Process laboratories take samples of sterile liquids, carry them between rooms and store them. Each open transfer risks the batch. They need a sterile, disposable 125 mL bottle with a tubing cap. It is filled and emptied through a soft line while air passes a barrier that holds back bacteria (0.22 µm). Operators wear gloves and often have one hand free. They must be able to shut the line for a while, unplug and reconnect it, and finally part it for good with both ends closed, using no mains power.

Bottles stand in racks with square cells, and the cap is turned there. Filled bottles are kept shut for up to 30 days. Each unit arrives irradiated, is wiped with 70% ethanol and is used once.

The maker moulds and assembles single-use plastic ware. Its presses do not fill stiff clear plastics in walls under 1 mm, and assembly is by hand.

| Item | Target or limit |
|---|---|
| Yearly volume | 20,000 |
| Unit cost, before sterilising | €8 |
| Marks | every 25 mL to 125 mL, within 5% |
| Liquid left after emptying | 8 mL at most |
| Rack cell | 60 mm square |
| Height with air barrier | 180 mm at most |
| Empty mass | 100 g at most |
| Reach of line | 300 mm or more |
| Liquid passage | 2 mm or wider |
| Working pressure | 0.25 bar |
| Tug on line | 20 N |
| Cap torque | 2 to 3 N·m |
| Thumb force | 40 N to shut the line, 15 N to unplug |
| Temperature | -20 to 50 °C |
| Irradiation | 40 kGy |
| Bottle neck | 38-430, for the users' storage caps |
| Air barrier | ISO 80369-7 luer: female lock outside, male inside, for the leak tester |
| Process-side insert | 9.2 mm nose, 7 × 1.5 mm O-ring, 6.4 mm waist, 16 mm from stop face to tip |

# The design

**What the bottle has to survive**

The loads are small, but there are many of them. I design for 0.3 bar, a fifth above the working pressure. On the 9.5 mm socket of the coupling that is 0.03 × 71 = 2 N. Hands do more: 3 N·m on the cap, a 20 N tug on the line and a thumb on each control. The hard part is keeping every joint tight after irradiation and 30 days of storage.

**A square bottle that holds itself in the rack**

A round bottle of 58 mm would fit the cell and hold enough, but it would spin when the cap is turned with one hand. A 54.4 mm square with 12 mm corners turns about 12° and then bears on the cell walls.

Glass fails on mass. The bottle has about 20,000 mm² of wall, and at 2 mm that is 40 cm³, or 100 g before any cap. I choose clear PETG, blow moulded with a 1.5 mm wall. Taking a flat as a long clamped strip, the stress is 0.5 × 0.03 × (51.4/1.5)² = 18 MPa, against a yield near 50 MPa. The sides bulge slightly under pressure, so volumes are read with the air path open.

The inside section is 2,547 mm², so 25 mL needs 9.8 mm of height. That sets the pitch of the five marks.

**Turning the cap without twisting the lines**

A threaded cap with the ports moulded in is one piece fewer, but its 2.6 turns would wind up the tubes. I split it. A PP ring carries the thread and turns round a PP insert that carries the ports. Four lugs on the insert stand over the ring, so unscrewing lifts the insert too.

A 1.5 mm silicone gasket, cut from strip, seals on the rim. The insert's outer lip lands on the rim when the gasket is squeezed by 0.3 mm, or 20%. Further torque goes into the lip. At 3 N·m the thread pulls about 3,000/(0.2 × 37.4) = 400 N, which is under 5 MPa on the 85 mm² land.

**Getting liquid out and air in**

An outlet in the base would drain better but puts a joint under the liquid for 30 days. A dip tube keeps every joint above it. The tube keeps the curve of its coil, which carries the tip to the low band round the raised centre of the floor. The tip is notched so that it cannot suck shut.

The air barrier is a bought 25 mm PTFE disc with 0.22 µm pores, which repels water. Moulded PP halves hold it between ribs. A bead crushes its edge from 0.2 to 0.08 mm, and the halves meet on a hard stop that sets this nip. A PP ring moulded round both rims joins them without glue or screws.

The filter is 30 mm across and the ports are 14 mm apart, so directly on the cap it would foul the line. A 36.3 mm vent tube lifts it to where the line has bent away.

**One tube and one barb**

All three tubes are TPE, 3.2 × 6.4 mm, cut from coil. Silicone would work too, but the cost target favours TPE. One barb shape serves all four places: a 4.15 mm crest stretches the bore by 30%, and a 2.2 mm hole keeps the passage. Bought nylon ties hold the four outside joints. The dip tube needs none, as nobody can pull it. The weakest barb section, the 3.45 mm shank, carries a straight 20 N tug at 20/5.5 = 3.6 MPa. Pulled sideways at its tip, a barb bends at its root to about 20 × 10/5.7 = 35 MPa, about PP's yield at room temperature and above it at 50 °C.

**Three ways to close the line**

For a pause, a screw clamp needs two hands and several pieces. A one-piece PP clamp closes with one thumb and clicks down six teeth. The fifth click is the working one, and the sixth is a reserve against creep.

For reconnecting, a screw collar takes several turns in gloves. I use a side latch that the insert's nose pushes aside and a leaf spring returns. On a fixed process insert one hand can press and pull; the loose plug still takes two. A valve in the coupling would stop spills, but it adds pieces and cost, so the operator must clamp first. The supplied plug copies the process insert's nose. Its O-ring is squeezed from 1.5 to 1.15 mm, or 23%.

For the final parting, a heat sealer usually needs mains power. A soft stainless 316 sleeve, 20 mm long with a 0.4 mm wall, is flattened and cut with the tube by a hand tool. The metal stays flat and keeps both ends shut.

**What the tools ask of the shapes**

At 20,000 a year moulds pay for every plastic piece that we make, except the tubes. The cap ring's grooves run along the pull, and its thread comes off an unscrewing core. The barbs lie in one plane so that slides can reach them. The clamp is one profile pulled across its width, with slides only for the tube holes.

The coupling body, latch and plug are PC for stiffness. A PC barb with a 2.2 mm hole has walls near 0.6 mm, which our presses do not fill. The body is therefore moulded with a smaller hole and drilled. The plug's mould seam crosses its O-ring groove, so the halves must match closely there and the flash must come off.

**Putting it together**

1. Lay the membrane in the filter base, add the top and mould the ring round them.
2. Stretch the gasket onto the insert, snap on the cap ring and push on the dip tube.
3. Snap the latch into the coupling body and click in the plug with its O-ring.
4. Thread sleeve and clamp onto the line. The sleeve starts as 7.5 mm tube, with 0.3 mm of play, and is swaged to 7 mm. Add the coupling.
5. Screw the cap onto the bottle, then fit line, vent tube and filter. Draw the ties tight.
6. Leak test, bag and irradiate.

**Check against the brief**

*Marks:* met by calculation. The dip tube displaces about 1%, and a wall 0.1 mm too thick costs under 2% at the lowest mark. First mouldings are to be gauged.

*Liquid left:* met by calculation, about 5 mL at the top of the notch.

*Rack, height, mass:* met, at 54.7 mm over the raised marks, 163 mm and 80 g.

*Reach and passage:* met, with 384 mm of line and 2.2 mm at the barbs.

*Pressure and tug:* to be tested for leakage, also at the cut sleeve, and for tube grip, after irradiation and 30 days shut. A sideways tug on the PP barbs is missed at 50 °C. They must be thicker from root to crest before release, as the shank bends to about 33 MPa too, and the tube's stretch over them worked out.

*Air barrier:* the disc's 0.22 µm pores meet the limit; the seal at its edge is to be tested.

*Cap torque:* the lip carries 3 N·m. I estimate that it lands at 1.4 N·m; sealing is to be tested.

*Shutting the line:* missed at the last click. I estimate 35 N at the fifth and 43 N at the sixth. A softer clamp would creep open sooner, so the arm must grow by about 5 mm beyond the jaw before release, and the post and its teeth move to suit: with the thumb 27 mm from the bend, not 22 mm, the sixth click takes 43 × 22/27 = 35 N. Still to be worked out are the thickness that keeps the longer arm's end from bending up, and the clamp's fit and travel on the tube, as a longer base reaches further into the line's curve. The model still has the shorter arm, with the post and teeth that suit it. Both forces, and 30 days shut at 50 °C, are to be tested.

*Unplugging:* met by calculation, 9 N at full travel. The leaf then bears 47 MPa, which is acceptable only because the press is brief. One-handed use is missed with the loose plug: it needs a fixed holder, which isn't designed yet, or the buyer must agree to two hands, and that answer isn't in yet.

*Sterile reconnecting:* not shown, as the parted socket and nose are open to room air. The buyer has to say whether this is done in a clean-air cabinet; if not, the coupling must change to a sterile type.

*Temperature:* to be tested, above all the PP snaps and clamp at -20 °C. The usual rating of PETG bottles, -40 to 70 °C, does not cover the other pieces.

*Ethanol wipe:* to be tested on the PETG and PC pieces, above all the latch's leaf, which is under stress even at rest.

*Irradiation:* missed by the membrane, to be tested on the other pieces. The dose badly weakens PTFE, so before release the disc must change to one that stands the dose and also repels water, such as hydrophobic PVDF. The model still has PTFE.

*Interfaces:* met as drawn; neck, luer fittings and socket have the given sizes.

*Cost:* not costed; pieces, moulds and hand assembly must be summed against the €8 before release. The single barb, one-piece clamp, TPE tube, valveless coupling and bought membrane, O-ring and ties serve it.

design.py (build123d, millimetres) builds the pieces and their assembly, and ends with product, the parts list, where each made piece names the folder of its shop programs. Its other words: bodies: what moves as one, the first standing still; joins: how the copies of a body hold; joints: a tree, each at 0 in the pose drawn; after: joints that move first; holds_by: the pair that keeps a setting, or hand, or load; flexible: thin and springy; stops: copies that meet at the end of a range; followers: pushed along until they touch; order: each copy with the way it comes from, and how far; show: about six seconds of the product at work; comes_out: pulls right out; slack: loose by nature, but captive; along: threaded on before the wire is fixed; in_place: wound, tied or threaded where it sits; limbs: a latch, tab or flap that bends as part of its piece; yearly: how many are made in a year; spec: the ratings, loads, sizes and flows of such a product.

FILE: design.py
"""125 mL single-use bottle with a two-port cap, vent filter, crimp sleeve, pinch clamp and plugged quick coupling."""
import math

from build123d import *


DRAFT, PLAY = 0.6, 0.2

# Bottle
BODY_W, BODY_R = 54.4, 12
HEEL_R, SHOULDER_R, SHOULDER_Z, SHOULDER_ROUND = 7, 10.5, 56, 7
BODY_WALL, PUSH_UP_D, PUSH_UP_H, MOUTH_BORE, RIM_Z = 1.5, 32, 1.5, 28, 103
NECK_D, FLARE_R, NECK_Z = 34.5, 6, 71
BEAD_D, BEAD_Z, BEAD_EDGE = 43, 74.3, 1.5
BEAD_H = 2.2  # under two walls, so that it blows solid and the bore stays smooth
THREAD_D, PITCH, THREAD_Z, THREAD_L = 37.4, 4.23, 91, 11  # 38-430 neck and cap, at one size
TICKS, TICK_Z, TICK_PITCH, TICK_X, TICK_L, TICK_W, TICK_H = 5, 12, 9.8, -6, 3.5, 1, 0.3  # 25 mL each

# Cap ring, port insert and gasket
CAP_D, CAP_H, BAND_H, BAND_STEP = 43.8, 28, 9, 0.25
GROOVES, GROOVE_W, GROOVE_DEPTH = 32, 1.6, 0.6
CAP_TOP, CAP_BORE = 3, 38.1
HUB_D, HUB_H, PORT_X = 24.8, 7, 7
LUGS, LUG_W, LUG_H, LUG_OUT, NOTCH_W = 4, 4.5, 2.4, 0.6, 7
FINGER_T, FINGER_GAP = 0.9, 1  # each lug stands on a springy finger, clear of the hub's closed wall
HUB_WALL, FLANGE_D, FLANGE_T, SKIRT_D, SKIRT_H, BOSS_D = 1.4, 34.6, 1.8, 26, 3, 5.2
GASKET_ID, GASKET_OD, GASKET_T, SQUEEZE = 25.4, 31.6, 1.5, 0.3
LIP_ID = 32.7  # the flange's lip holds the gasket in and lands on the rim at 20% squeeze

# Tubing, barbs, sleeve and ties
TUBE_OD, TUBE_WALL, VENT_L = 6.4, 1.6, 36.3
BARB_L, BARB_CONE, BARB_TIP, BARB_CREST, BARB_SHANK, BARB_ROOT = 10, 4.5, 3.2, 4.15, 3.45, 4  # hose barb for a 3.2 bore
BARB_BORE, SLEEVE_WALL = 2.2, 0.4
SLEEVE_D, SLEEVE_L = 7, 20  # as swaged onto the tube
TIE_ID, TIE_OD, TIE_W, TIE_HEAD_D, TIE_HEAD_H, PAWL = 6.2, 8.1, 2.4, 4.8, 3.4, (1.4, 1.2, 1)
TIE_ON_BARB, TIE_ON_CONE, TIE_TURNS = 3.2, 5.5, (-22, -10, 10, 105)
RUN = 10  # the least straight between two curves
# Rows of a tube's route: straight length, turn about the tube, bend angle, bend radius
LINE = [(7, -16, 94, 33), (RUN, 0, 46.5, 48), (SLEEVE_L, -10, 26.5, 30), (RUN, 0, 42.5, 68),
        (RUN, -24, 57, 73), (RUN, 53, 22, 200), (BARB_L, 0, 0, 0)]
DIP = [(BARB_L, -32, 18.5, 60), (73, 0, 0, 0)]
DIP_NOTCH = 2.4  # across the tip, so that it can't suck shut on the floor

# Vent filter: z = 0 is the middle of the membrane
FILTER_D, FILTER_H, FILTER_EYE, STEM_D, STEM_Z = 30, 6, 23.5, 5.8, 5.2
LUER_TAPER, LUER_TIP, LUER_MOUTH, LUER_L = 0.06, 3.95, 4.3, 8.8  # ISO 80369-7 luer cone and socket
LOCK_D, LOCK_Z, EAR_D, EAR_W, EAR_T = 6.4, 8.5, 7.78, 3.2, 1.1  # ISO 80369-7 female luer lock
HALF_D, HALF_T, STEM_BORE = 27.6, 1.8, 2.2
DISC_D, DISC_T, SEAT_D = 25, 0.2, 25.3  # 25 mm filter disc and its seat
JOINT_Z, RIB_Z = 0.8, 0.2  # the top is centred in the seat and lands on the base's rim, its ribs clear of the disc
NIP_D, NIP_W, NIP = 23, 0.3, 0.12  # a bead on the top crushes the porous disc's edge shut
CHANNELS, CHANNEL_W, CHANNEL_H, CHANNEL_PITCH = 5, 1.2, 0.6, 1.8

# Pinch clamp: x along the tube, y toward the arm, origin between jaw and ridge
CLAMP_W, CLAMP_T, BASE_Y, LEAN, EYE_Y, BACK_EYE, POST_EYE = 15, 1.9, -8.5, 28, 1.2, (13.5, 9.5), (13, 8)
BACK_X, BACK_R, KNEE_X, KNEE_R = -9, 9.3, 15.2, 6.3
BASE_T, KNEE_T = 3, 3.2  # thickened inward, so that they don't creep open on the shut tube
ARM_L, ARM_T, ARM_R, JAW_FROM, JAW_TO, JAW_X, JAW_GAP, JAW_R, RIDGE_W = 24.8, 2.4, 1.5, 5, 17.5, 1, 6.2, 0.9, 9
JAW_WEB = 1.5  # between the pockets in the sides of jaw and ridge
RIBS, RIB_FROM, RIB_PITCH, RIB_R = 10, 8.5, 1.25, 0.4
TEETH, TOOTH_AT, TOOTH_PITCH, TOOTH_ROOT, TOOTH_CREST, POST_STEP, POST_L = 6, 18.7, 1.05, 1.6, 2.4, 11.3, 20
CLAMP_ALONG, CLAMP_ROLL, CLAMP_SKEW, CLAMP_SLIDE = 7, -145, 5, [-12, 5]
# The fifth click shuts the tube to 2.3, the sixth is the reserve against creep
ARM_SHUT, POST_FREE = 17.6, 6  # degrees: the last click, the post let go

# Quick coupling: z from the end of the tube toward the plug, y toward the thumb pad
BARREL_D, COLLAR_D, COLLAR_L, HEAD_D, HEAD_Z, FACE_Z, PANEL = 13, 13.8, 2, 19.5, 11.5, 19, (9, 6.5, 1.5)
SLOT_Z, SLOT_T, PILLAR, LATCH_W, LATCH_TRAVEL, COUPLING_ROLL = 13.2, 3.2, 4.6, 13, 2, -5
PAD_Y, PAD_T, PAD_W, PAD_END, PAD_R = 11.35, 2, 12, 3.5, 4
STOP_D, STOP_T, GRIP_D, FLARE_D, FLARE_Z, PLUG_END = 15.4, 1.7, 9.8, 14, 25, 33.3
SOCKET_D, SOCKET_FLOOR, MOUTH_D, MOUTH_LEAD, WINDOW_W, RAMP_L = 9.5, 2.2, 10.4, 0.9, 10.6, 2
CATCH_OUT, CATCH_L, SLIT_W, SLIT_Y = 0.5, 2, 1, -6  # catches on two springy rails keep the latch in its slot
LEAF_W, LEAF_END_W, LEAF_T, LEAF_Y, TOE_Z, TOE_R, TOE_H, PRELOAD = 10, 1.4, 1.2, 9.2, 1, 0.7, 0.5, 0.9
LATCH_TILT = 1.1  # the leaf tilts the latch through the play of its slot
NOSE_D, NOSE_Z, NOSE_LEAD, CAM_ANGLE, WAIST_D, PILOT_LEAD = 9.2, 3, 2.9, 25, 6.4, (15.4, 17.6)
GLAND_D, GLAND_Z, GLAND_W, CORD = 7.2, 6.8, 2.1, 1.5  # O-ring 7 x 1.5, stretched 3% and squeezed 23%

FLANGE_Z = RIM_Z + GASKET_T - SQUEEZE
CEILING_Z = FLANGE_Z + FLANGE_T
CAP_Z = CEILING_Z + CAP_TOP - CAP_H
PORT_Z = CEILING_Z + HUB_H
FOOT_Z, NOTCH_R = -FLANGE_T - SKIRT_H, HUB_D / 2 - FINGER_T - FINGER_GAP
FILTER_Z = PORT_Z + VENT_L + STEM_Z
LATCH_Z, LATCH_T = SLOT_Z + PLAY / 2, SLOT_T - PLAY
ARM = Pos(BACK_X, BASE_Y + BACK_R) * Rot(Z=LEAN) * Pos(Y=BACK_R)  # x runs along the arm's outer face
POST = Pos(KNEE_X, BASE_Y + KNEE_R) * Rot(Z=LEAN) * Pos(X=KNEE_R)  # y runs along the post's outer face
SLOPE, CAM = math.tan(math.radians(DRAFT)), math.tan(math.radians(CAM_ANGLE))
UP, BACK = (Align.CENTER, Align.CENTER, Align.MIN), (Align.CENTER, Align.MIN)


def revolved(*points):
    """An outline of (radius, z) or (radius, z, corner radius), revolved about Z."""
    with BuildPart() as part:
        with BuildSketch(Plane.XZ) as outline:
            Polygon(*[p[:2] for p in points], align=None)
            for r, z, corner in (p for p in points if len(p) == 3):
                fillet(outline.vertices().sort_by_distance((r, z))[0], corner)
        revolve()
    return part.part


def on(place, *points):
    return [(place * Pos(*p)).position for p in points]


def route(rows):
    """The centre line of a tube that starts along Z, and the places of its rows and of its end."""
    at, edges, places = Location(), [], []
    for length, turn, angle, radius in rows:
        places.append(at)
        edges.append(Edge.make_line(*on(at, (0, 0, 0), (0, 0, length))))
        at = at * Pos(Z=length) * Rot(Z=turn)
        if angle:
            arc = [at * Pos(X=radius) * Rot(Y=a) * Pos(X=-radius) for a in (0, angle / 2, angle)]
            edges.append(Edge.make_three_point_arc(*(p.position for p in arc)))
            at = arc[-1]
    return Wire(edges), places + [at]


def hose(rows):
    with BuildPart() as tube:
        with BuildSketch():
            Circle(TUBE_OD / 2)
            Circle(TUBE_OD / 2 - TUBE_WALL, mode=Mode.SUBTRACT)
        sweep(path=route(rows)[0])
    return tube.part


def barb():
    """A solid hose barb, standing on z = 0."""
    root, crest = BARB_ROOT / 2, BARB_L - BARB_CONE
    return revolved((0, 0), (root + 0.2, 0), (root, 0.2), (BARB_SHANK / 2, crest - 1), (BARB_SHANK / 2, crest - 0.1), (BARB_CREST / 2, crest),
                    (BARB_TIP / 2, BARB_L, 0.3), (0, BARB_L))


def bottle_form(wall=0):
    """The bottle as a solid; with a wall, the room inside it."""
    neck, bead, thread, thread_top = NECK_D / 2, BEAD_D / 2, THREAD_D / 2, THREAD_Z + THREAD_L
    dome = (PUSH_UP_D ** 2 / 4 + PUSH_UP_H ** 2) / (2 * PUSH_UP_H)
    if wall:  # the neck is thick under its thread and rim, but keeps the body's wall up to the bead
        finish = [(neck - wall, BEAD_Z + 2 * BEAD_H), (MOUTH_BORE / 2, THREAD_Z), (MOUTH_BORE / 2, RIM_Z)]
    else:
        finish = [(neck, BEAD_Z, 0.3), (bead, BEAD_Z, 0.6), (bead, BEAD_Z + BEAD_EDGE, 0.9), (neck, BEAD_Z + BEAD_H, 0.3),
                  (neck, THREAD_Z - 1), (thread, THREAD_Z), (thread, thread_top), (neck, thread_top + 0.6), (neck, RIM_Z)]
    with BuildPart() as form:
        with BuildSketch(Plane.XY.offset(wall)):
            RectangleRounded(BODY_W - 2 * wall, BODY_W - 2 * wall, BODY_R - wall)
        extrude(amount=SHOULDER_Z - wall)
        fillet(form.edges().group_by(Axis.Z)[0], HEEL_R - wall)
        for angle in map(math.radians, range(0, 81, 10)):
            width = BODY_W - 2 * SHOULDER_R + 2 * (SHOULDER_R - wall) * math.cos(angle)
            with BuildSketch(Plane.XY.offset(SHOULDER_Z + (SHOULDER_R - wall) * math.sin(angle))):
                RectangleRounded(width, width, BODY_R + SHOULDER_ROUND - (SHOULDER_ROUND + wall) * math.cos(angle))
        loft()
        with BuildSketch(Plane.XZ):
            with BuildLine():
                flare = CenterArc((neck + FLARE_R, NECK_Z), FLARE_R + wall, 180, 60)
                Polyline(flare @ 0, (0, NECK_Z), (0, SHOULDER_Z), (neck, SHOULDER_Z), flare @ 1)
            make_face()
        revolve()
        add(revolved((0, NECK_Z), (neck - wall, NECK_Z), *finish, (0, RIM_Z)))
        with Locations((0, 0, PUSH_UP_H - dome)):
            Sphere(dome + wall, mode=Mode.SUBTRACT)
        if not wall:
            with BuildSketch(Plane.XZ.offset(BODY_W / 2)):
                with Locations(*[(TICK_X, TICK_Z + k * TICK_PITCH) for k in range(TICKS)]):
                    Rectangle(TICK_L, TICK_W)
            extrude(amount=TICK_H, taper=45)
    return form.part


def make_bottle():
    with BuildPart() as bottle:
        add(bottle_form())
        add(bottle_form(BODY_WALL), mode=Mode.SUBTRACT)
    return bottle.part


def make_cap_ring():
    band, ceiling, thread_z = CAP_D / 2 - BAND_H * SLOPE, CAP_H - CAP_TOP, THREAD_Z - CAP_Z
    grip, hole = band - BAND_STEP, HUB_D / 2 + PLAY
    with BuildPart() as groove:
        with BuildSketch(Plane.XY.offset(BAND_H)):
            Polygon((grip - GROOVE_DEPTH, -GROOVE_W / 4), (grip + GROOVE_DEPTH, -GROOVE_W * 0.75),
                    (grip + GROOVE_DEPTH, GROOVE_W * 0.75), (grip - GROOVE_DEPTH, GROOVE_W / 4), align=None)
        extrude(amount=CAP_H, dir=(-2 * SLOPE, 0, 1))
    with BuildPart() as ring:
        add(revolved((CAP_BORE / 2, 0), (CAP_D / 2, 0), (band, BAND_H), (grip, BAND_H), (grip - (CAP_H - BAND_H) * SLOPE, CAP_H, 0.5),
                     (hole, CAP_H), (hole, ceiling, 0.6), (THREAD_D / 2, ceiling, 0.8), (THREAD_D / 2, thread_z),
                     (CAP_BORE / 2 - thread_z * SLOPE, thread_z - 0.3)))
        with PolarLocations(0, GROOVES, 180 / GROOVES):
            add(groove.part, mode=Mode.SUBTRACT)
    return ring.part


def make_port_insert():
    """z = 0 is the flange's top, on which the ring bears; four lugs snap over the ring."""
    hub, flange, skirt, lip = HUB_D / 2, FLANGE_D / 2, SKIRT_D / 2, -FLANGE_T - GASKET_T + SQUEEZE
    root, lug_z = hub - FINGER_T, CAP_TOP + PLAY
    with BuildPart() as finger:
        add(revolved((root - 1, 0), (hub, 0), (hub - 0.1, lug_z), (hub + LUG_OUT, lug_z), (hub + LUG_OUT, lug_z + 0.5),
                     (hub - 0.2, lug_z + LUG_H), (root - 1, lug_z + LUG_H)))
        with BuildSketch():
            with Locations((root, 0)):
                Rectangle(hub, LUG_W, align=(Align.MIN, Align.CENTER))
        extrude(amount=HUB_H, taper=DRAFT, mode=Mode.INTERSECT)
    with BuildPart() as insert:
        add(revolved((0, HUB_H), (hub - HUB_H * SLOPE, HUB_H, 0.4), (hub, 0), (flange, 0), (flange, lip), (LIP_ID / 2 + 0.1, lip),
                     (LIP_ID / 2, -FLANGE_T), (skirt, -FLANGE_T), (skirt, FOOT_Z, 0.5), (skirt - 1.2, FOOT_Z), (skirt - 1.4, -FLANGE_T, 0.4),
                     (0, -FLANGE_T)))
        with BuildSketch():
            with PolarLocations(NOTCH_R + 1.5, LUGS):
                RectangleRounded(3, NOTCH_W, 0.5)
        extrude(amount=HUB_H, taper=-DRAFT, mode=Mode.SUBTRACT)
        with PolarLocations(0, LUGS):
            add(finger.part)
        with BuildSketch(Plane.XY.offset(-FLANGE_T)):  # the hub is cored round the liquid port's boss
            Circle(hub - HUB_WALL)
            Rectangle(2 * (NOTCH_R - HUB_WALL), 2 * (NOTCH_R - HUB_WALL), mode=Mode.INTERSECT)
            SlotCenterPoint((hub, 0), (PORT_X, 0), BOSS_D, mode=Mode.SUBTRACT)
            fillet(vertices().filter_by_position(Axis.X, PORT_X + 1, hub).filter_by_position(Axis.Y, -BOSS_D, BOSS_D), 1)
        extrude(amount=FLANGE_T + HUB_H - HUB_WALL, taper=DRAFT, mode=Mode.SUBTRACT)
        fillet(insert.faces(Select.LAST).sort_by(Axis.Z)[-1].edges(), 0.5)
        with Locations((-PORT_X, 0, HUB_H), (PORT_X, 0, HUB_H)):
            add(barb())
        with Locations(Pos(PORT_X, 0, FOOT_Z) * Rot(X=180)):  # barb for the dip tube, on a stem that clears the skirt
            Cone(BOSS_D / 2 - 0.1, BOSS_D / 2 - 0.2, SKIRT_H, align=(Align.CENTER, Align.CENTER, Align.MAX))
            add(barb())
        with GridLocations(2 * PORT_X, 0, 2, 1):
            Hole(BARB_BORE / 2)
    return insert.part


def make_gasket():
    with BuildPart() as gasket:
        Cylinder(GASKET_OD / 2, GASKET_T, align=UP)
        Hole(GASKET_ID / 2)
    return gasket.part


def make_dip_tube():
    with BuildPart() as tube:
        add(hose(DIP))
        with Locations(route(DIP)[1][-1] * Rot(X=90)):
            Cylinder(DIP_NOTCH / 2, 2 * TUBE_OD, mode=Mode.SUBTRACT)
    return tube.part


def make_vent_tube():
    return hose([(VENT_L, 0, 0, 0)])


def make_transfer_tube():
    return hose(LINE)


def make_crimp_sleeve(d=SLEEVE_D, length=SLEEVE_L):
    with BuildPart() as sleeve:
        Cylinder(d / 2, length, align=UP)
        Hole(d / 2 - SLEEVE_WALL)
    return sleeve.part


def channels(z):
    """Ring and cross channels beside the membrane; the ribs between them carry it."""
    with BuildPart() as room:
        with BuildSketch(Plane.XY.offset(z)):
            for k in range(CHANNELS, 0, -1):
                Circle((k + 0.5) * CHANNEL_PITCH + CHANNEL_W / 2)
                Circle((k + 0.5) * CHANNEL_PITCH - CHANNEL_W / 2, mode=Mode.SUBTRACT)
            Circle(1.5 * CHANNEL_PITCH)
            with PolarLocations(0, 2, angular_range=180):
                Rectangle((2 * CHANNELS + 1) * CHANNEL_PITCH, CHANNEL_W)
        extrude(amount=CHANNEL_H)
    return room.part


def make_filter_base():
    tip, seat = -STEM_Z - LUER_L, -DISC_T / 2
    with BuildPart() as base:
        add(revolved((STEM_BORE / 2, seat), (SEAT_D / 2, seat), (SEAT_D / 2, JOINT_Z), (HALF_D / 2, JOINT_Z), (HALF_D / 2, -HALF_T),
                     (FILTER_EYE / 2 - 1, -HALF_T), (STEM_D / 2, -HALF_T - 0.3, 0.6), (STEM_D / 2 - 0.1, -STEM_Z, 0.3),
                     ((LUER_TIP + LUER_TAPER * LUER_L) / 2, -STEM_Z), (LUER_TIP / 2, tip), (STEM_BORE / 2 + 0.15, tip)))
        add(channels(-seat), rotation=(180, 0, 0), mode=Mode.SUBTRACT)
    return base.part


def make_filter_top():
    spigot, nip = (SEAT_D - PLAY) / 2, DISC_T / 2 - NIP
    bead = [(NIP_D / 2 - NIP_W, RIB_Z), ((NIP_D - NIP_W) / 2, nip), ((NIP_D + NIP_W) / 2, nip), (NIP_D / 2 + NIP_W, RIB_Z)]
    with BuildPart() as top:
        add(revolved(((LUER_MOUTH - LUER_TAPER * (LOCK_Z - RIB_Z)) / 2, RIB_Z), *bead, (spigot, RIB_Z), (spigot, JOINT_Z), (HALF_D / 2, JOINT_Z),
                     (HALF_D / 2, HALF_T), (FILTER_EYE / 2 - 1, HALF_T), (LOCK_D / 2, HALF_T + 0.3, 0.5),
                     (LOCK_D / 2 - LOCK_Z * SLOPE, LOCK_Z), (LUER_MOUTH / 2, LOCK_Z)))
        with BuildSketch(Plane.XY.offset(LOCK_Z - EAR_T)):
            Circle(EAR_D / 2)
            Rectangle(EAR_D + 1, EAR_W, mode=Mode.INTERSECT)
            Circle(LOCK_D / 2 - 0.3, mode=Mode.SUBTRACT)
        extrude(amount=EAR_T)
        add(channels(RIB_Z), mode=Mode.SUBTRACT)
    return top.part


def make_filter_ring():
    eye, edge, rim, half = FILTER_EYE / 2, HALF_D / 2, FILTER_D / 2, FILTER_H / 2
    return revolved((eye, -half), (rim, -half), (rim - 0.2, half, 0.5), (eye, half), (eye, HALF_T), (edge, HALF_T),
                    (edge, -HALF_T), (eye, -HALF_T))


def make_membrane():
    with BuildPart() as disc:
        Cylinder(DISC_D / 2, DISC_T)
    return disc.part


def make_pinch_clamp():
    floor, jaw, ridge = BASE_Y + BASE_T, Vector(JAW_X, JAW_GAP / 2 - JAW_R), Vector(0, 0.2 - JAW_GAP / 2)
    steps = [TOOTH_AT - k * TOOTH_PITCH for k in range(TEETH)]
    teeth = [point for s in steps for point in ((-TOOTH_CREST, s), (-TOOTH_ROOT, s - 0.1))]
    lip = [(0.3, POST_STEP + 0.3), (0.3, POST_L - 2.8), (1.2, POST_L - 0.9), (0.2, POST_L)]
    with BuildPart() as clamp:
        with BuildSketch() as profile:
            with BuildLine():
                base = Line((BACK_X, BASE_Y), (KNEE_X, BASE_Y))
                TangentArc(base @ 1, POST.position, tangent=(1, 0))
                post = Polyline(on(POST, (0, 0), (0, POST_STEP), *lip, *teeth, (-TOOTH_CREST, POST_STEP), (-KNEE_T, 0)))
                inside = Polyline((KNEE_X - 0.6, floor), (RIDGE_W / 2, floor), ridge, (-RIDGE_W / 2, floor), (BACK_X, BASE_Y + CLAMP_T))
                arm = Polyline(*on(ARM, (0, -CLAMP_T), (JAW_FROM, -CLAMP_T)), jaw,
                               *on(ARM, (JAW_TO, -ARM_T), (ARM_L - ARM_T, -ARM_T), (ARM_L, -0.4), (ARM_L, 0), (0, 0)))
                TangentArc(inside @ 0, post @ 1, tangent=(1, 0))
                TangentArc(inside @ 1, arm @ 0, tangent=(-1, 0))
                TangentArc(base @ 0, arm @ 1, tangent=(-1, 0))
            make_face()
            for corner, radius in zip((jaw, ridge, *on(ARM, (JAW_FROM, -CLAMP_T), (JAW_TO, -ARM_T))), (JAW_R, 1.5, 1, 1)):
                fillet(profile.vertices().sort_by_distance(corner)[0], radius)
            with Locations(*on(ARM, *[(RIB_FROM + k * RIB_PITCH, 0) for k in range(RIBS)])):
                Circle(RIB_R)
        extrude(amount=CLAMP_W / 2)
        draft(clamp.faces() - clamp.faces().filter_by(Axis.Z), Plane.XY, DRAFT)
        with BuildSketch(Plane.XY.offset(CLAMP_W / 2)):  # jaw and ridge are cored to a web
            Polygon(*on(ARM, (JAW_FROM + 1.6, -CLAMP_T)), jaw + (-0.9, 2.3), *on(ARM, (JAW_TO - 1.3, -CLAMP_T)), align=None)
            Polygon((1.5 - RIDGE_W / 2, floor - 1), (RIDGE_W / 2 - 1.5, floor - 1), ridge - (0, 1.6), align=None)
            fillet(vertices(), 0.4)
        extrude(amount=(JAW_WEB - CLAMP_W) / 2, taper=1, mode=Mode.SUBTRACT)
        with BuildSketch(Plane(ARM * Pos(ARM_L - ARM_R, 0.2, CLAMP_W / 2 - ARM_R) * Rot(X=90))):  # round corner of the arm's tip
            Rectangle(ARM_R + 0.2, ARM_R + 0.2, align=Align.MIN)
            Circle(ARM_R, mode=Mode.SUBTRACT)
        extrude(amount=ARM_T + 0.4, mode=Mode.SUBTRACT)
        mirror(about=Plane.XY)
        for eye, x, reach in ((BACK_EYE, BACK_X, -2 * BACK_R), (POST_EYE, KNEE_X - KNEE_R / 2, 2 * KNEE_R)):  # eyes for the tube
            with BuildSketch(Plane.YZ.offset(x)):
                with Locations((EYE_Y, 0)):
                    SlotOverall(*eye)
            extrude(amount=reach, mode=Mode.SUBTRACT)
    return clamp.part


def make_coupling_body(bore_d=BARB_BORE):
    barrel, collar, head, socket, mouth, bore = (d / 2 for d in (BARREL_D, COLLAR_D, HEAD_D, SOCKET_D, MOUTH_D, bore_d))
    guide, wide = LATCH_W / 2 + PLAY, LATCH_W / 2 + CATCH_OUT + PLAY
    gape, lean = HEAD_D * SLOPE, (SLOT_Z - GLAND_Z) * SLOPE
    with BuildPart() as body:
        add(revolved((0, 0), (BARB_ROOT / 2 + 0.2, 0), (collar, 0.2, 0.4), (collar, COLLAR_L), (barrel, COLLAR_L + 0.3),
                     (barrel, HEAD_Z - 0.2, 0.8), (head, HEAD_Z, 0.6), (head, FACE_Z - 1.2, 0.5), (head - 1, FACE_Z - 1.1),
                     (head - 1, FACE_Z - 0.1, 0.5), (mouth + 1, FACE_Z), (0, FACE_Z)))
        add(barb(), rotation=(180, 0, 0))
        with BuildPart():  # finger panel
            with BuildSketch(Plane.XZ):
                with Locations((0, (COLLAR_L + HEAD_Z) / 2)):
                    RectangleRounded(*PANEL)
            extrude(amount=collar)
            Cylinder(collar, HEAD_Z, align=UP, mode=Mode.INTERSECT)
        with Locations((0, PAD_Y - LATCH_TRAVEL, HEAD_Z + 0.3)):  # land that stops the thumb pad
            Box(LATCH_W, SLOT_T, SLOT_Z - HEAD_Z, align=(Align.CENTER, Align.MAX, Align.MIN))
        with Locations((0, barrel - PLAY, LATCH_Z)):  # flat and notch for the leaf
            Box(LEAF_W + 2 * PLAY, head, LATCH_Z - COLLAR_L, align=(*BACK, Align.MAX), mode=Mode.SUBTRACT)
        with BuildPart(mode=Mode.SUBTRACT):  # latch slot, stepped for the catches, with draft both ways from the step
            with BuildSketch():
                Polygon((0, -HEAD_D), (HEAD_D, -HEAD_D), (HEAD_D, -PILLAR), (wide + 0.1, -PILLAR), (wide, 0), (guide, 0),
                        (guide + 0.1, PILLAR + 0.8), (HEAD_D, PILLAR + 0.8), (HEAD_D, HEAD_D), (0, HEAD_D), align=None)
                mirror(about=Plane.YZ)
            extrude(amount=FACE_Z)
            with BuildSketch(Plane.YZ):
                Polygon((-HEAD_D, SLOT_Z - gape), (0, SLOT_Z), (HEAD_D, SLOT_Z - gape), (HEAD_D, SLOT_Z + SLOT_T + gape),
                        (0, SLOT_Z + SLOT_T), (-HEAD_D, SLOT_Z + SLOT_T + gape), align=None)
            extrude(amount=head + 1, both=True, mode=Mode.INTERSECT)
        with Locations(Pos(0, -PILLAR - 0.5, SLOT_Z + SLOT_T / 2) * Rot(Y=90)):  # the slot's side windows end round
            Cylinder(LATCH_T / 2, HEAD_D + 1, mode=Mode.SUBTRACT)
        add(revolved((0, -BARB_L), (bore, -BARB_L), (bore, SOCKET_FLOOR - 0.6), (socket - lean, SOCKET_FLOOR, 0.8), (socket + lean, SLOT_Z - 1.2),
                     (mouth, SLOT_Z), (mouth, FACE_Z - MOUTH_LEAD), (mouth + MOUTH_LEAD - 0.1, FACE_Z), (0, FACE_Z)), mode=Mode.SUBTRACT)
    return body.part


def make_thumb_latch():
    front, side, pad = LATCH_Z + LATCH_T, LATCH_W / 2, PAD_W / 2
    window_y, tip = (WINDOW_W - WAIST_D) / 2 - 0.1, COLLAR_D / 2 - PRELOAD + TOE_H
    with BuildPart() as latch:
        with BuildSketch(Plane.XY.offset(LATCH_Z)):
            Circle(HEAD_D / 2)
            Rectangle(LATCH_W, HEAD_D, mode=Mode.INTERSECT)
            Polygon((0, -CATCH_L), (side, -CATCH_L), (side + CATCH_OUT, 0), (side, 0), (side, PAD_Y - 1), (pad, PAD_Y), (0, PAD_Y), align=None)
            mirror(about=Plane.YZ)
            with Locations((0, window_y)):
                Circle(WINDOW_W / 2, mode=Mode.SUBTRACT)
            with Locations((0, window_y - 1)):
                RectangleRounded(WINDOW_W, LEAF_Y - window_y + 1, SLIT_W / 2, align=BACK, mode=Mode.SUBTRACT)
            with Locations((0, (SLIT_Y + LEAF_Y) / 2)), GridLocations(WINDOW_W - SLIT_W, 0, 2, 1):
                SlotOverall(LEAF_Y - SLIT_Y, SLIT_W, rotation=90, mode=Mode.SUBTRACT)
        extrude(amount=LATCH_T)
        with BuildSketch(Plane.XY.offset(front - RAMP_L)):  # ramp on which the plug's nose cams the latch aside
            with Locations((0, window_y - 0.05)):
                Circle(WINDOW_W / 2 - 0.05)
        extrude(amount=2 * RAMP_L, dir=(0, -CAM, 1), mode=Mode.SUBTRACT)
        with BuildPart():  # thumb pad
            with BuildSketch(Plane.XZ.offset(-PAD_Y)) as plan:
                Polygon((-pad + 0.2, PAD_END), (pad - 0.2, PAD_END), (pad, LATCH_Z), (pad, front), (-pad, front), (-pad, LATCH_Z), align=None)
                fillet(plan.vertices().group_by(Axis.Y)[0], PAD_R)
            extrude(amount=-PAD_T)
            with BuildSketch(Plane.YZ) as profile:
                Polygon((PAD_Y + 0.12, PAD_END), (PAD_Y + PAD_T - 0.12, PAD_END), (PAD_Y + PAD_T, LATCH_Z), (PAD_Y + PAD_T, front),
                        (PAD_Y, front), (PAD_Y, LATCH_Z), align=None)
                fillet(profile.vertices().sort_by_distance((PAD_Y + PAD_T, front))[0], 1)
            extrude(amount=PAD_W, both=True, mode=Mode.INTERSECT)
        with BuildPart():  # leaf spring, whose toe presses on the body's collar
            with BuildSketch(Plane.YZ) as leaf:
                Polygon((tip, TOE_Z), (tip + LEAF_T, TOE_Z), (LEAF_Y + LEAF_T, LATCH_Z), (PAD_Y, LATCH_Z), (PAD_Y, front), (LEAF_Y, front),
                        (LEAF_Y, LATCH_Z), align=None)
                fillet(leaf.vertices().sort_by_distance((LEAF_Y + LEAF_T, LATCH_Z))[0], 0.6)
                with Locations((tip + (LEAF_T - TOE_H) / 2, TOE_Z)):
                    SlotOverall(LEAF_T + TOE_H, 2 * TOE_R)
            extrude(amount=LEAF_W, both=True)
            with BuildSketch(Plane.XZ):
                Polygon((0, 0), (LEAF_END_W / 2, 0), (LEAF_W / 2, LATCH_Z), (0, LATCH_Z), align=None)
                mirror(about=Plane.YZ)
            extrude(amount=-PAD_Y, mode=Mode.INTERSECT)
    return latch.part


def make_plug():
    nose, gland, waist, stop, grip, flare = (d / 2 for d in (NOSE_D, GLAND_D, WAIST_D, STOP_D, GRIP_D, FLARE_D))
    pilot, stop_top = MOUTH_D / 2 - 0.15, FACE_Z + STOP_T
    with BuildPart() as plug:
        add(revolved((0, NOSE_Z), (nose - NOSE_LEAD * CAM, NOSE_Z, 0.5), (nose, NOSE_Z + NOSE_LEAD), (nose, GLAND_Z), (gland, GLAND_Z, 0.3),
                     (gland, GLAND_Z + GLAND_W, 0.3), (nose, GLAND_Z + GLAND_W), (nose, SLOT_Z - PLAY), (waist, SLOT_Z - PLAY),
                     (waist, PILOT_LEAD[0]), (pilot, PILOT_LEAD[1]), (pilot, FACE_Z), (stop, FACE_Z + 0.1), (stop, stop_top - 0.1, 0.6),
                     (grip, stop_top + 0.2, 0.6), (grip, FLARE_Z), (0, FLARE_Z)))
        with BuildSketch(Plane.XZ):  # flared grip
            with BuildLine():
                bell = TangentArc((grip, FLARE_Z), (flare, PLUG_END - 1.4), tangent=(0, 1))
                lip = RadiusArc(bell @ 1, (flare - 1, PLUG_END), -1)
                Polyline(lip @ 1, (0, PLUG_END), (0, FLARE_Z), bell @ 0)
            make_face()
        revolve()
        add(revolved((0, PLUG_END), (flare - 2, PLUG_END), (grip - 1.3, PLUG_END - 4, 4), (grip - 1.6, stop_top), (waist - 1.2, PILOT_LEAD[0]),
                     (waist - 1.35, NOSE_Z + 2, 1), (0, NOSE_Z + 2)), mode=Mode.SUBTRACT)
    return plug.part


def make_o_ring():
    with BuildPart() as ring:
        Torus((GLAND_D + CORD) / 2, CORD / 2)
    return ring.part


def make_cable_tie():
    """As drawn tight and cut off, the head toward -y."""
    with BuildPart() as tie:
        Cylinder(TIE_OD / 2, TIE_W)
        with BuildSketch(Plane.XZ.offset(TIE_ID / 2)):
            Circle(TIE_HEAD_D / 2)
        extrude(amount=TIE_HEAD_H)
        fillet(tie.edges().sort_by(Axis.Y)[0], 1)
        Hole(TIE_ID / 2)
        add(make_tie_pawl(), mode=Mode.SUBTRACT)
    return tie.part


def make_tie_pawl():
    with BuildPart() as pawl:
        with Locations((0, -TIE_ID / 2 - TIE_HEAD_H, 0)):
            Box(*PAWL, align=(*BACK, Align.CENTER))
    return pawl.part


VENT_AT, FILTER_AT = Pos(-PORT_X, 0, PORT_Z), Pos(-PORT_X, 0, FILTER_Z)
DIP_AT = Pos(PORT_X, 0, CEILING_Z + FOOT_Z) * Rot(Y=180)
LINE_AT = [Pos(PORT_X, 0, PORT_Z) * place for place in route(LINE)[1]]
CLAMP_AT = LINE_AT[4] * Pos(Z=CLAMP_ALONG) * Rot(Z=CLAMP_ROLL) * Rot(Y=90 + CLAMP_SKEW)
COUPLING_AT = LINE_AT[-1] * Rot(Z=COUPLING_ROLL)
LATCH_AT = COUPLING_AT * Pos(Z=LATCH_Z + LATCH_T / 2) * Rot(X=LATCH_TILT) * Pos(Z=-LATCH_Z - LATCH_T / 2)
TIE_SEATS = [(VENT_AT, TIE_ON_BARB), (VENT_AT, VENT_L - TIE_ON_CONE), (LINE_AT[0], TIE_ON_BARB), (COUPLING_AT, -TIE_ON_BARB)]
TIES_AT = [place * Pos(Z=z) * Rot(Z=turn) for (place, z), turn in zip(TIE_SEATS, TIE_TURNS)]

if __name__ == "__main__":
    tie, pawl = make_cable_tie(), make_tie_pawl()
    assembly = Compound(children=[
        Location() * make_bottle(),  # Bottle-1
        Pos(Z=CAP_Z) * make_cap_ring(),  # Cap ring-1
        Pos(Z=CEILING_Z) * make_port_insert(),  # Port insert-1
        Pos(Z=FLANGE_Z - GASKET_T) * make_gasket(),  # Gasket-1
        DIP_AT * make_dip_tube(),  # Dip tube-1
        VENT_AT * make_vent_tube(),  # Vent tube-1
        FILTER_AT * make_filter_base(),  # Filter base-1
        FILTER_AT * make_membrane(),  # Membrane-1
        FILTER_AT * make_filter_top(),  # Filter top-1
        FILTER_AT * make_filter_ring(),  # Filter ring-1
        LINE_AT[0] * make_transfer_tube(),  # Transfer tube-1
        LINE_AT[2] * make_crimp_sleeve(),  # Crimp sleeve-1
        CLAMP_AT * make_pinch_clamp(),  # Pinch clamp-1
        COUPLING_AT * make_coupling_body(),  # Coupling body-1
        LATCH_AT * make_thumb_latch(),  # Thumb latch-1
        COUPLING_AT * make_plug(),  # Plug-1
        COUPLING_AT * Pos(Z=GLAND_Z + GLAND_W / 2) * make_o_ring(),  # O-ring-1
        *[place * tie for place in TIES_AT],  # Cable tie
        *[place * pawl for place in TIES_AT],  # Tie pawl
    ])


def spot(place, *point):
    return list(on(place, point)[0])


def way(place, *direction):
    return list(on(place, direction)[0] - place.position)


def made(name, material, finish, **more):
    return {name: {"folder": name.lower().replace(" ", "_"), "material": material, "finish": finish, **more}}


NECK_THREAD = {"male": True, "d": THREAD_D, "pitch": PITCH, "from": [0, 0, THREAD_Z + THREAD_L], "to": [0, 0, THREAD_Z]}
CAP_THREAD = {"male": False, "d": THREAD_D, "pitch": PITCH, "from": [0, 0, THREAD_Z - CAP_Z], "to": [0, 0, CAP_H - CAP_TOP - 1]}
CAP_TURN, SEAL_TURN, PLUG_OUT = math.ceil(360 * THREAD_L / PITCH), round(360 * SQUEEZE / PITCH), FACE_Z - NOSE_Z + 1
ARM_TIP, KNEE_Y = spot(ARM, ARM_L + 0.8, 0), BASE_Y + KNEE_R
OUTWARD = way(COUPLING_AT, 0, 0, 1)
TIES, PAWLS = ([f"{name}-{n + 1}" for n in range(len(TIES_AT))] for name in ("Cable tie", "Tie pawl"))
TIE = "cable tie 2.4 x 92 with steel pawl"
HOSE = {"flexible": True, "tube": TUBE_OD}
ON_CAP = {"grip": "Cap ring-1", "at": [CAP_D / 2 - 0.5, 0, CAP_Z + (BAND_H + CAP_H) / 2], "hold": "Bottle-1", "by": [["Gasket-1", "Bottle-1"]]}
ON_PLUG = {"grip": "Plug-1", "at": spot(COUPLING_AT, GRIP_D / 2, 0, FLARE_Z), "hold": "Coupling body-1", "by": [["O-ring-1", "Coupling body-1"]]}

product = {
    "name": "125 mL single-use bottle assembly with tubing cap",
    "yearly": 20000,
    "pieces": {
        **made("Bottle", "PETG", "clear", threads=[NECK_THREAD]),
        **made("Cap ring", "PP medical", "#eef0f4 plastic", threads=[CAP_THREAD]),
        **made("Port insert", "PP medical", "#e6e6ec plastic"),
        **made("Gasket", "silicone", "white rubber"),
        **made("Dip tube", "TPE", "#e4e6ee plastic", **HOSE),
        **made("Vent tube", "TPE", "clear", **HOSE),
        **made("Transfer tube", "TPE", "clear", **HOSE),
        **made("Filter base", "PP medical", "clear"),
        **made("Filter top", "PP medical", "clear"),
        **made("Filter ring", "PP medical", "#c8101e plastic"),
        **made("Crimp sleeve", "stainless steel 316", "stainless steel", set=True),
        **made("Pinch clamp", "PP medical", "#eef0f4 plastic"),
        **made("Coupling body", "PC", "#b4d0f0 clear"),
        **made("Thumb latch", "PC", "#dcdcdc plastic"),
        **made("Plug", "PC", "#b4d0f0 clear"),
        "Membrane": {"bought": "PTFE membrane disc 25 mm, 0.22 um", "material": "PTFE", "finish": "white plastic", "grams": 0.05, "flexible": True},
        "O-ring": {"bought": "ORING 7x1.5", "material": "silicone", "finish": "white rubber"},
        "Cable tie": {"bought": TIE, "material": "PA6", "finish": "#e8e6e4 plastic", "grams": 0.1},
        "Tie pawl": {"bought": TIE, "material": "stainless steel 316", "finish": "stainless steel", "grams": 0.01},
    },
    "bodies": {
        "bottle": ["Bottle-1"],
        "ring": ["Cap ring-1"],
        "line": ["Port insert-1", "Gasket-1", "Dip tube-1", "Vent tube-1", "Filter base-1", "Membrane-1", "Filter top-1", "Filter ring-1",
                 "Transfer tube-1", "Crimp sleeve-1", "Coupling body-1", *TIES, *PAWLS],
        "clamp": ["Pinch clamp-1"],
        "latch": ["Thumb latch-1"],
        "plug": ["Plug-1", "O-ring-1"],
    },
    "joins": [
        # gasket and tubes are stretched over their skirt, barbs and cone
        ["Gasket-1", "Port insert-1", "press"], ["Dip tube-1", "Port insert-1", "press"],
        ["Vent tube-1", "Port insert-1", "press"], ["Vent tube-1", "Filter base-1", "press"],
        ["Transfer tube-1", "Port insert-1", "press"], ["Transfer tube-1", "Coupling body-1", "press"],
        ["Crimp sleeve-1", "Transfer tube-1", "crimp"],
        ["Port insert-1", "Cap ring-1", "snap"], ["Thumb latch-1", "Coupling body-1", "snap"],
        *[["Filter ring-1", inside, "overmould"] for inside in ("Filter base-1", "Filter top-1")],
        *[[tie, tube, "clamp"] for tie, tube in zip(TIES, 2 * ["Vent tube-1"] + 2 * ["Transfer tube-1"])],
    ],
    "joints": [
        {"name": "cap", "type": "screw", "on": "bottle", "moves": "ring", "at": [0, 0, RIM_Z], "axis": [0, 0, 1], "pitch": PITCH,
         "range": [0, CAP_TURN], "comes_out": True, "holds_by": ["Gasket-1", "Bottle-1"]},
        {"name": "swivel", "type": "hinge", "on": "ring", "moves": "line", "at": [0, 0, CEILING_Z], "axis": [0, 0, 1],
         "after": {"cap": 90}, "holds_by": ["Port insert-1", "Cap ring-1"]},
        {"name": "clamp", "type": "slide", "on": "line", "moves": "clamp", "at": spot(CLAMP_AT, 0, 0, 0), "axis": way(LINE_AT[4], 0, 0, 1),
         "range": CLAMP_SLIDE, "slack": True, "holds_by": ["Pinch clamp-1", "Transfer tube-1"]},
        {"name": "latch", "type": "slide", "on": "line", "moves": "latch", "at": spot(COUPLING_AT, 0, 0, SLOT_Z + SLOT_T / 2),
         "axis": way(COUPLING_AT, 0, -1, 0), "range": [0, LATCH_TRAVEL], "holds_by": ["leaf", "Coupling body-1"]},
        # the latch locks the plug; the O-ring holds it only while the latch is pressed
        {"name": "plug", "type": "slide", "on": "line", "moves": "plug", "at": spot(COUPLING_AT, 0, 0, GLAND_Z), "axis": OUTWARD,
         "range": [0, PLUG_OUT], "after": {"latch": LATCH_TRAVEL}, "comes_out": True, "holds_by": ["O-ring-1", "Coupling body-1"]},
    ],
    "limbs": [
        {"name": "clamp arm", "of": "Pinch clamp-1", "box": [[BACK_X - BACK_R - 1, 0, -CLAMP_W], [*ARM_TIP[:2], CLAMP_W]],
         "at": spot(CLAMP_AT, BACK_X - BACK_R + 1.2, 0, 0), "axis": way(CLAMP_AT, 0, 0, -1), "range": [0, ARM_SHUT]},
        {"name": "clamp post", "of": "Pinch clamp-1", "box": [[ARM_TIP[0] + PLAY, KNEE_Y, -CLAMP_W], [KNEE_X + KNEE_R + 1, ARM_TIP[1], CLAMP_W]],
         "at": spot(CLAMP_AT, KNEE_X + KNEE_R - CLAMP_T / 2, KNEE_Y, 0), "axis": way(CLAMP_AT, 0, 0, -1), "range": [0, POST_FREE]},
        {"name": "leaf", "of": "Thumb latch-1", "box": [[-LEAF_W / 2 - 0.1, COLLAR_D / 2 - PRELOAD - 0.2, 0], [LEAF_W / 2 + 0.1, PAD_Y - 0.5, SLOT_Z]],
         "at": spot(LATCH_AT, 0, LEAF_Y + LEAF_T / 2, SLOT_Z), "axis": way(COUPLING_AT, 1, 0, 0), "range": [0, 14]},
    ],
    "followers": [
        {"joint": "clamp post", "between": ["clamp post", "clamp arm"], "toward": -1},
        {"joint": "leaf", "between": ["leaf", "Coupling body-1"], "toward": -1},
    ],
    "stops": [
        {"joint": "cap", "at": 0, "between": ["Port insert-1", "Bottle-1"]},
        {"joint": "latch", "at": 0, "between": ["Thumb latch-1", "Coupling body-1"]},
        {"joint": "latch", "at": LATCH_TRAVEL, "between": ["Thumb latch-1", "Coupling body-1"]},
        {"joint": "plug", "at": 0, "between": ["Plug-1", "Coupling body-1"]},
    ],
    "order": [
        {"group": "filter", "steps": [
            {"put": ["Filter base-1"]},
            {"put": ["Membrane-1"], "from": [0, 0, 1], "travel": 5},
            {"put": ["Filter top-1"], "from": [0, 0, 1], "travel": 5},
            {"put": ["Filter ring-1"], "from": [0, 0, 1], "travel": 15}]},  # moulded in place
        {"group": "cap", "steps": [
            {"put": ["Port insert-1"]},
            {"put": ["Gasket-1"], "from": [0, 0, -1], "travel": 10},
            {"put": ["Cap ring-1"], "from": [0, 0, 1], "travel": 45},
            {"put": ["Dip tube-1"], "from": [0, 0, -1], "travel": 35}]},
        {"group": "plug", "steps": [{"put": ["Plug-1"]}, {"put": ["O-ring-1"], "from": way(COUPLING_AT, 0, 0, -1), "travel": 8}]},
        {"group": "coupling", "steps": [
            {"put": ["Coupling body-1"]},
            {"put": ["Thumb latch-1"], "from": way(COUPLING_AT, 0, 1, 0), "travel": 22},
            {"put": ["@plug"], "from": OUTWARD, "travel": 18}]},  # its nose cams the latch aside
        {"group": "line", "steps": [
            {"put": ["Transfer tube-1"]},
            {"put": ["Crimp sleeve-1"], "along": "Transfer tube-1"},  # loose, then swaged in its place
            {"put": ["Pinch clamp-1"], "along": "Transfer tube-1"},
            {"put": ["@coupling"], "from": OUTWARD, "travel": 15}]},
        {"put": ["Bottle-1"]},
        {"put": ["@cap"], "from": [0, 0, 1], "travel": 110},  # screwed on at the end of this way
        {"put": ["@line"], "from": [0, 0, 1], "travel": 15},
        {"put": ["Vent tube-1"], "from": [0, 0, 1], "travel": 15},
        {"put": ["@filter"], "from": [0, 0, 1], "travel": 15},
        *[{"put": [tie, pawl], "in_place": "tied"} for tie, pawl in zip(TIES, PAWLS)],
    ],
    "show": [
        {"move": {"clamp arm": ARM_SHUT}, "seconds": 1}, {"move": {"latch": LATCH_TRAVEL}, "seconds": 0.5},
        {"move": {"plug": PLUG_OUT}, "seconds": 1}, {"move": {"plug": 0}, "seconds": 0.8}, {"move": {"latch": 0}, "seconds": 0.3},
        {"move": {"clamp arm": 0}, "seconds": 0.6}, {"move": {"cap": 720, "swivel": -720}, "seconds": 2},
    ],
    "spec": {
        "size": [None, None, FILTER_Z + LOCK_Z], "grams": 80, "bar": 0.3, "meets": ["water", "ethanol"],
        "range_c": [-40, 70],
        "mates": [["Bottle-1", "38-430 neck"], ["Cap ring-1", "38-430 cap"], ["Filter top-1", "luer female lock"],
                  ["Filter base-1", "luer male"], ["Membrane-1", "filter disc 25"], ["Filter base-1", "filter 25"]],
        "wetted": ["Bottle-1", "Dip tube-1", "Port insert-1", "Gasket-1", "Transfer tube-1", "Coupling body-1", "Plug-1", "O-ring-1",
                   "Vent tube-1", "Filter base-1", "Membrane-1"],
        "loads": [{"in": "Bottle-1", "bar": 0.3}, {"joint": "cap", "newton_metres": 2}, {"joint": "latch", "newtons": 20}],
        "flows": [
            {"of": "water", "bar": 0.3, "in": spot(COUPLING_AT, 0, 0, SOCKET_FLOOR), "out": spot(DIP_AT * route(DIP)[1][-1], 0, 0, -2),
             "open": {"clamp arm": 0}, "shut": {"clamp arm": ARM_SHUT}, "bore": BARB_BORE},
            # the vent, on either side of the porous membrane
            {"of": "air", "bar": 0.3, "in": [-PORT_X, 0, CEILING_Z], "out": spot(FILTER_AT, 0, 0, -HALF_T), "bore": BARB_BORE},
            {"of": "air", "bar": 0.3, "in": spot(FILTER_AT, 0, 0, HALF_T), "out": spot(FILTER_AT, 0, 0, LOCK_Z - 1), "bore": BARB_BORE}],
        "acts": [
            {"act": "lift", "mate": "bench", "grip": "Bottle-1", "at": [BODY_W / 2, 0, SHOULDER_Z / 2], "by": ["weight"],
             "curve": [[0, 0], [1, 0.8], [100, 0.8]], "source": "worked"},
            {"act": "screw cap close", "joint": "cap", "from": CAP_TURN, "to": 0, **ON_CAP,
             "curve": [[CAP_TURN, 20], [SEAL_TURN, 30], [SEAL_TURN / 2, 700], [1, 1400], [0, 2000]], "source": "torque guide for 38 mm caps"},
            {"act": "pinch clamp slide", "joint": "clamp", "from": 0, "to": CLAMP_SLIDE[1], "grip": "Pinch clamp-1", "hold": "Transfer tube-1",
             "at": spot(CLAMP_AT, 0, BASE_Y + CLAMP_T / 2, CLAMP_W / 2), "by": [["Pinch clamp-1", "Transfer tube-1"]],
             "curve": [[0, 0], [0.3, 1], [CLAMP_SLIDE[1], 2]], "source": "estimated"},
            {"act": "pinch clamp close", "joint": "clamp arm", "from": 0, "to": ARM_SHUT, "grip": "clamp arm", "hold": "Pinch clamp-1",
             "at": spot(CLAMP_AT * ARM, RIB_FROM + RIBS * RIB_PITCH / 2, 0, 0), "by": [["clamp arm", "Transfer tube-1"], ["clamp arm", "clamp post"]],
             "curve": [[0, 0], [5.5, 5], [8, 15], [8.4, 11], [9.9, 18], [10.3, 14], [11.7, 21], [12.1, 17], [13.5, 28], [13.9, 24],
                       [15.3, 35], [15.7, 31], [17.2, 43], [ARM_SHUT, 39]], "source": "worked"},
            {"act": "coupling latch press", "joint": "latch", "from": 0, "to": LATCH_TRAVEL, "grip": "Thumb latch-1", "hold": "Coupling body-1",
             "at": spot(LATCH_AT, 0, PAD_Y + PAD_T, HEAD_Z), "by": ["leaf"], "curve": [[0, 2.2], [LATCH_TRAVEL, 9.1]], "source": "worked"},
            {"act": "coupling plug pull", "joint": "plug", "from": 0, "to": PLUG_OUT, **ON_PLUG,
             "curve": [[0, 0], [0.3, 9], [1, 6], [4, 6], [5.5, 0.2], [PLUG_OUT, 0.1]], "source": "estimated"},
            {"act": "coupling plug push", "joint": "plug", "from": PLUG_OUT, "to": 0, **ON_PLUG,
             "curve": [[PLUG_OUT, 0], [11.5, 0.5], [8.5, 18], [8, 3], [5.5, 3], [4.5, 18], [3.5, 9], [0.2, 9], [0, 15]],
             "source": "estimated: the nose cams the latch aside, then the O-ring enters"},
            {"act": "pinch clamp release", "joint": "clamp post", "from": 0, "to": POST_FREE, "grip": "clamp post", "hold": "Pinch clamp-1",
             "at": spot(CLAMP_AT * POST, 0.7, POST_L - 0.5, 0), "by": ["clamp post"], "curve": [[0, 0], [0.5, 8], [POST_FREE, 15]],
             "source": "worked, from the last click"},
            {"act": "sleeve crimp and cut", "mate": "crimping tool", "grip": "Crimp sleeve-1", "hold": "Transfer tube-1",
             "at": spot(LINE_AT[2], SLEEVE_D / 2, 0, SLEEVE_L / 2), "by": ["yielding steel, felt at the tool's handles"],
             "curve": [[0, 0], [0.5, 60], [3.5, 120], [6, 250], [SLEEVE_D, 0]], "source": "usual for hand crimpers"},
            {"act": "screw cap open", "joint": "cap", "from": 0, "to": CAP_TURN, **ON_CAP,
             "curve": [[0, 1000], [SEAL_TURN / 2, 400], [SEAL_TURN, 30], [CAP_TURN, 20]], "source": "usual: half the closing torque"},
        ],
    },
}
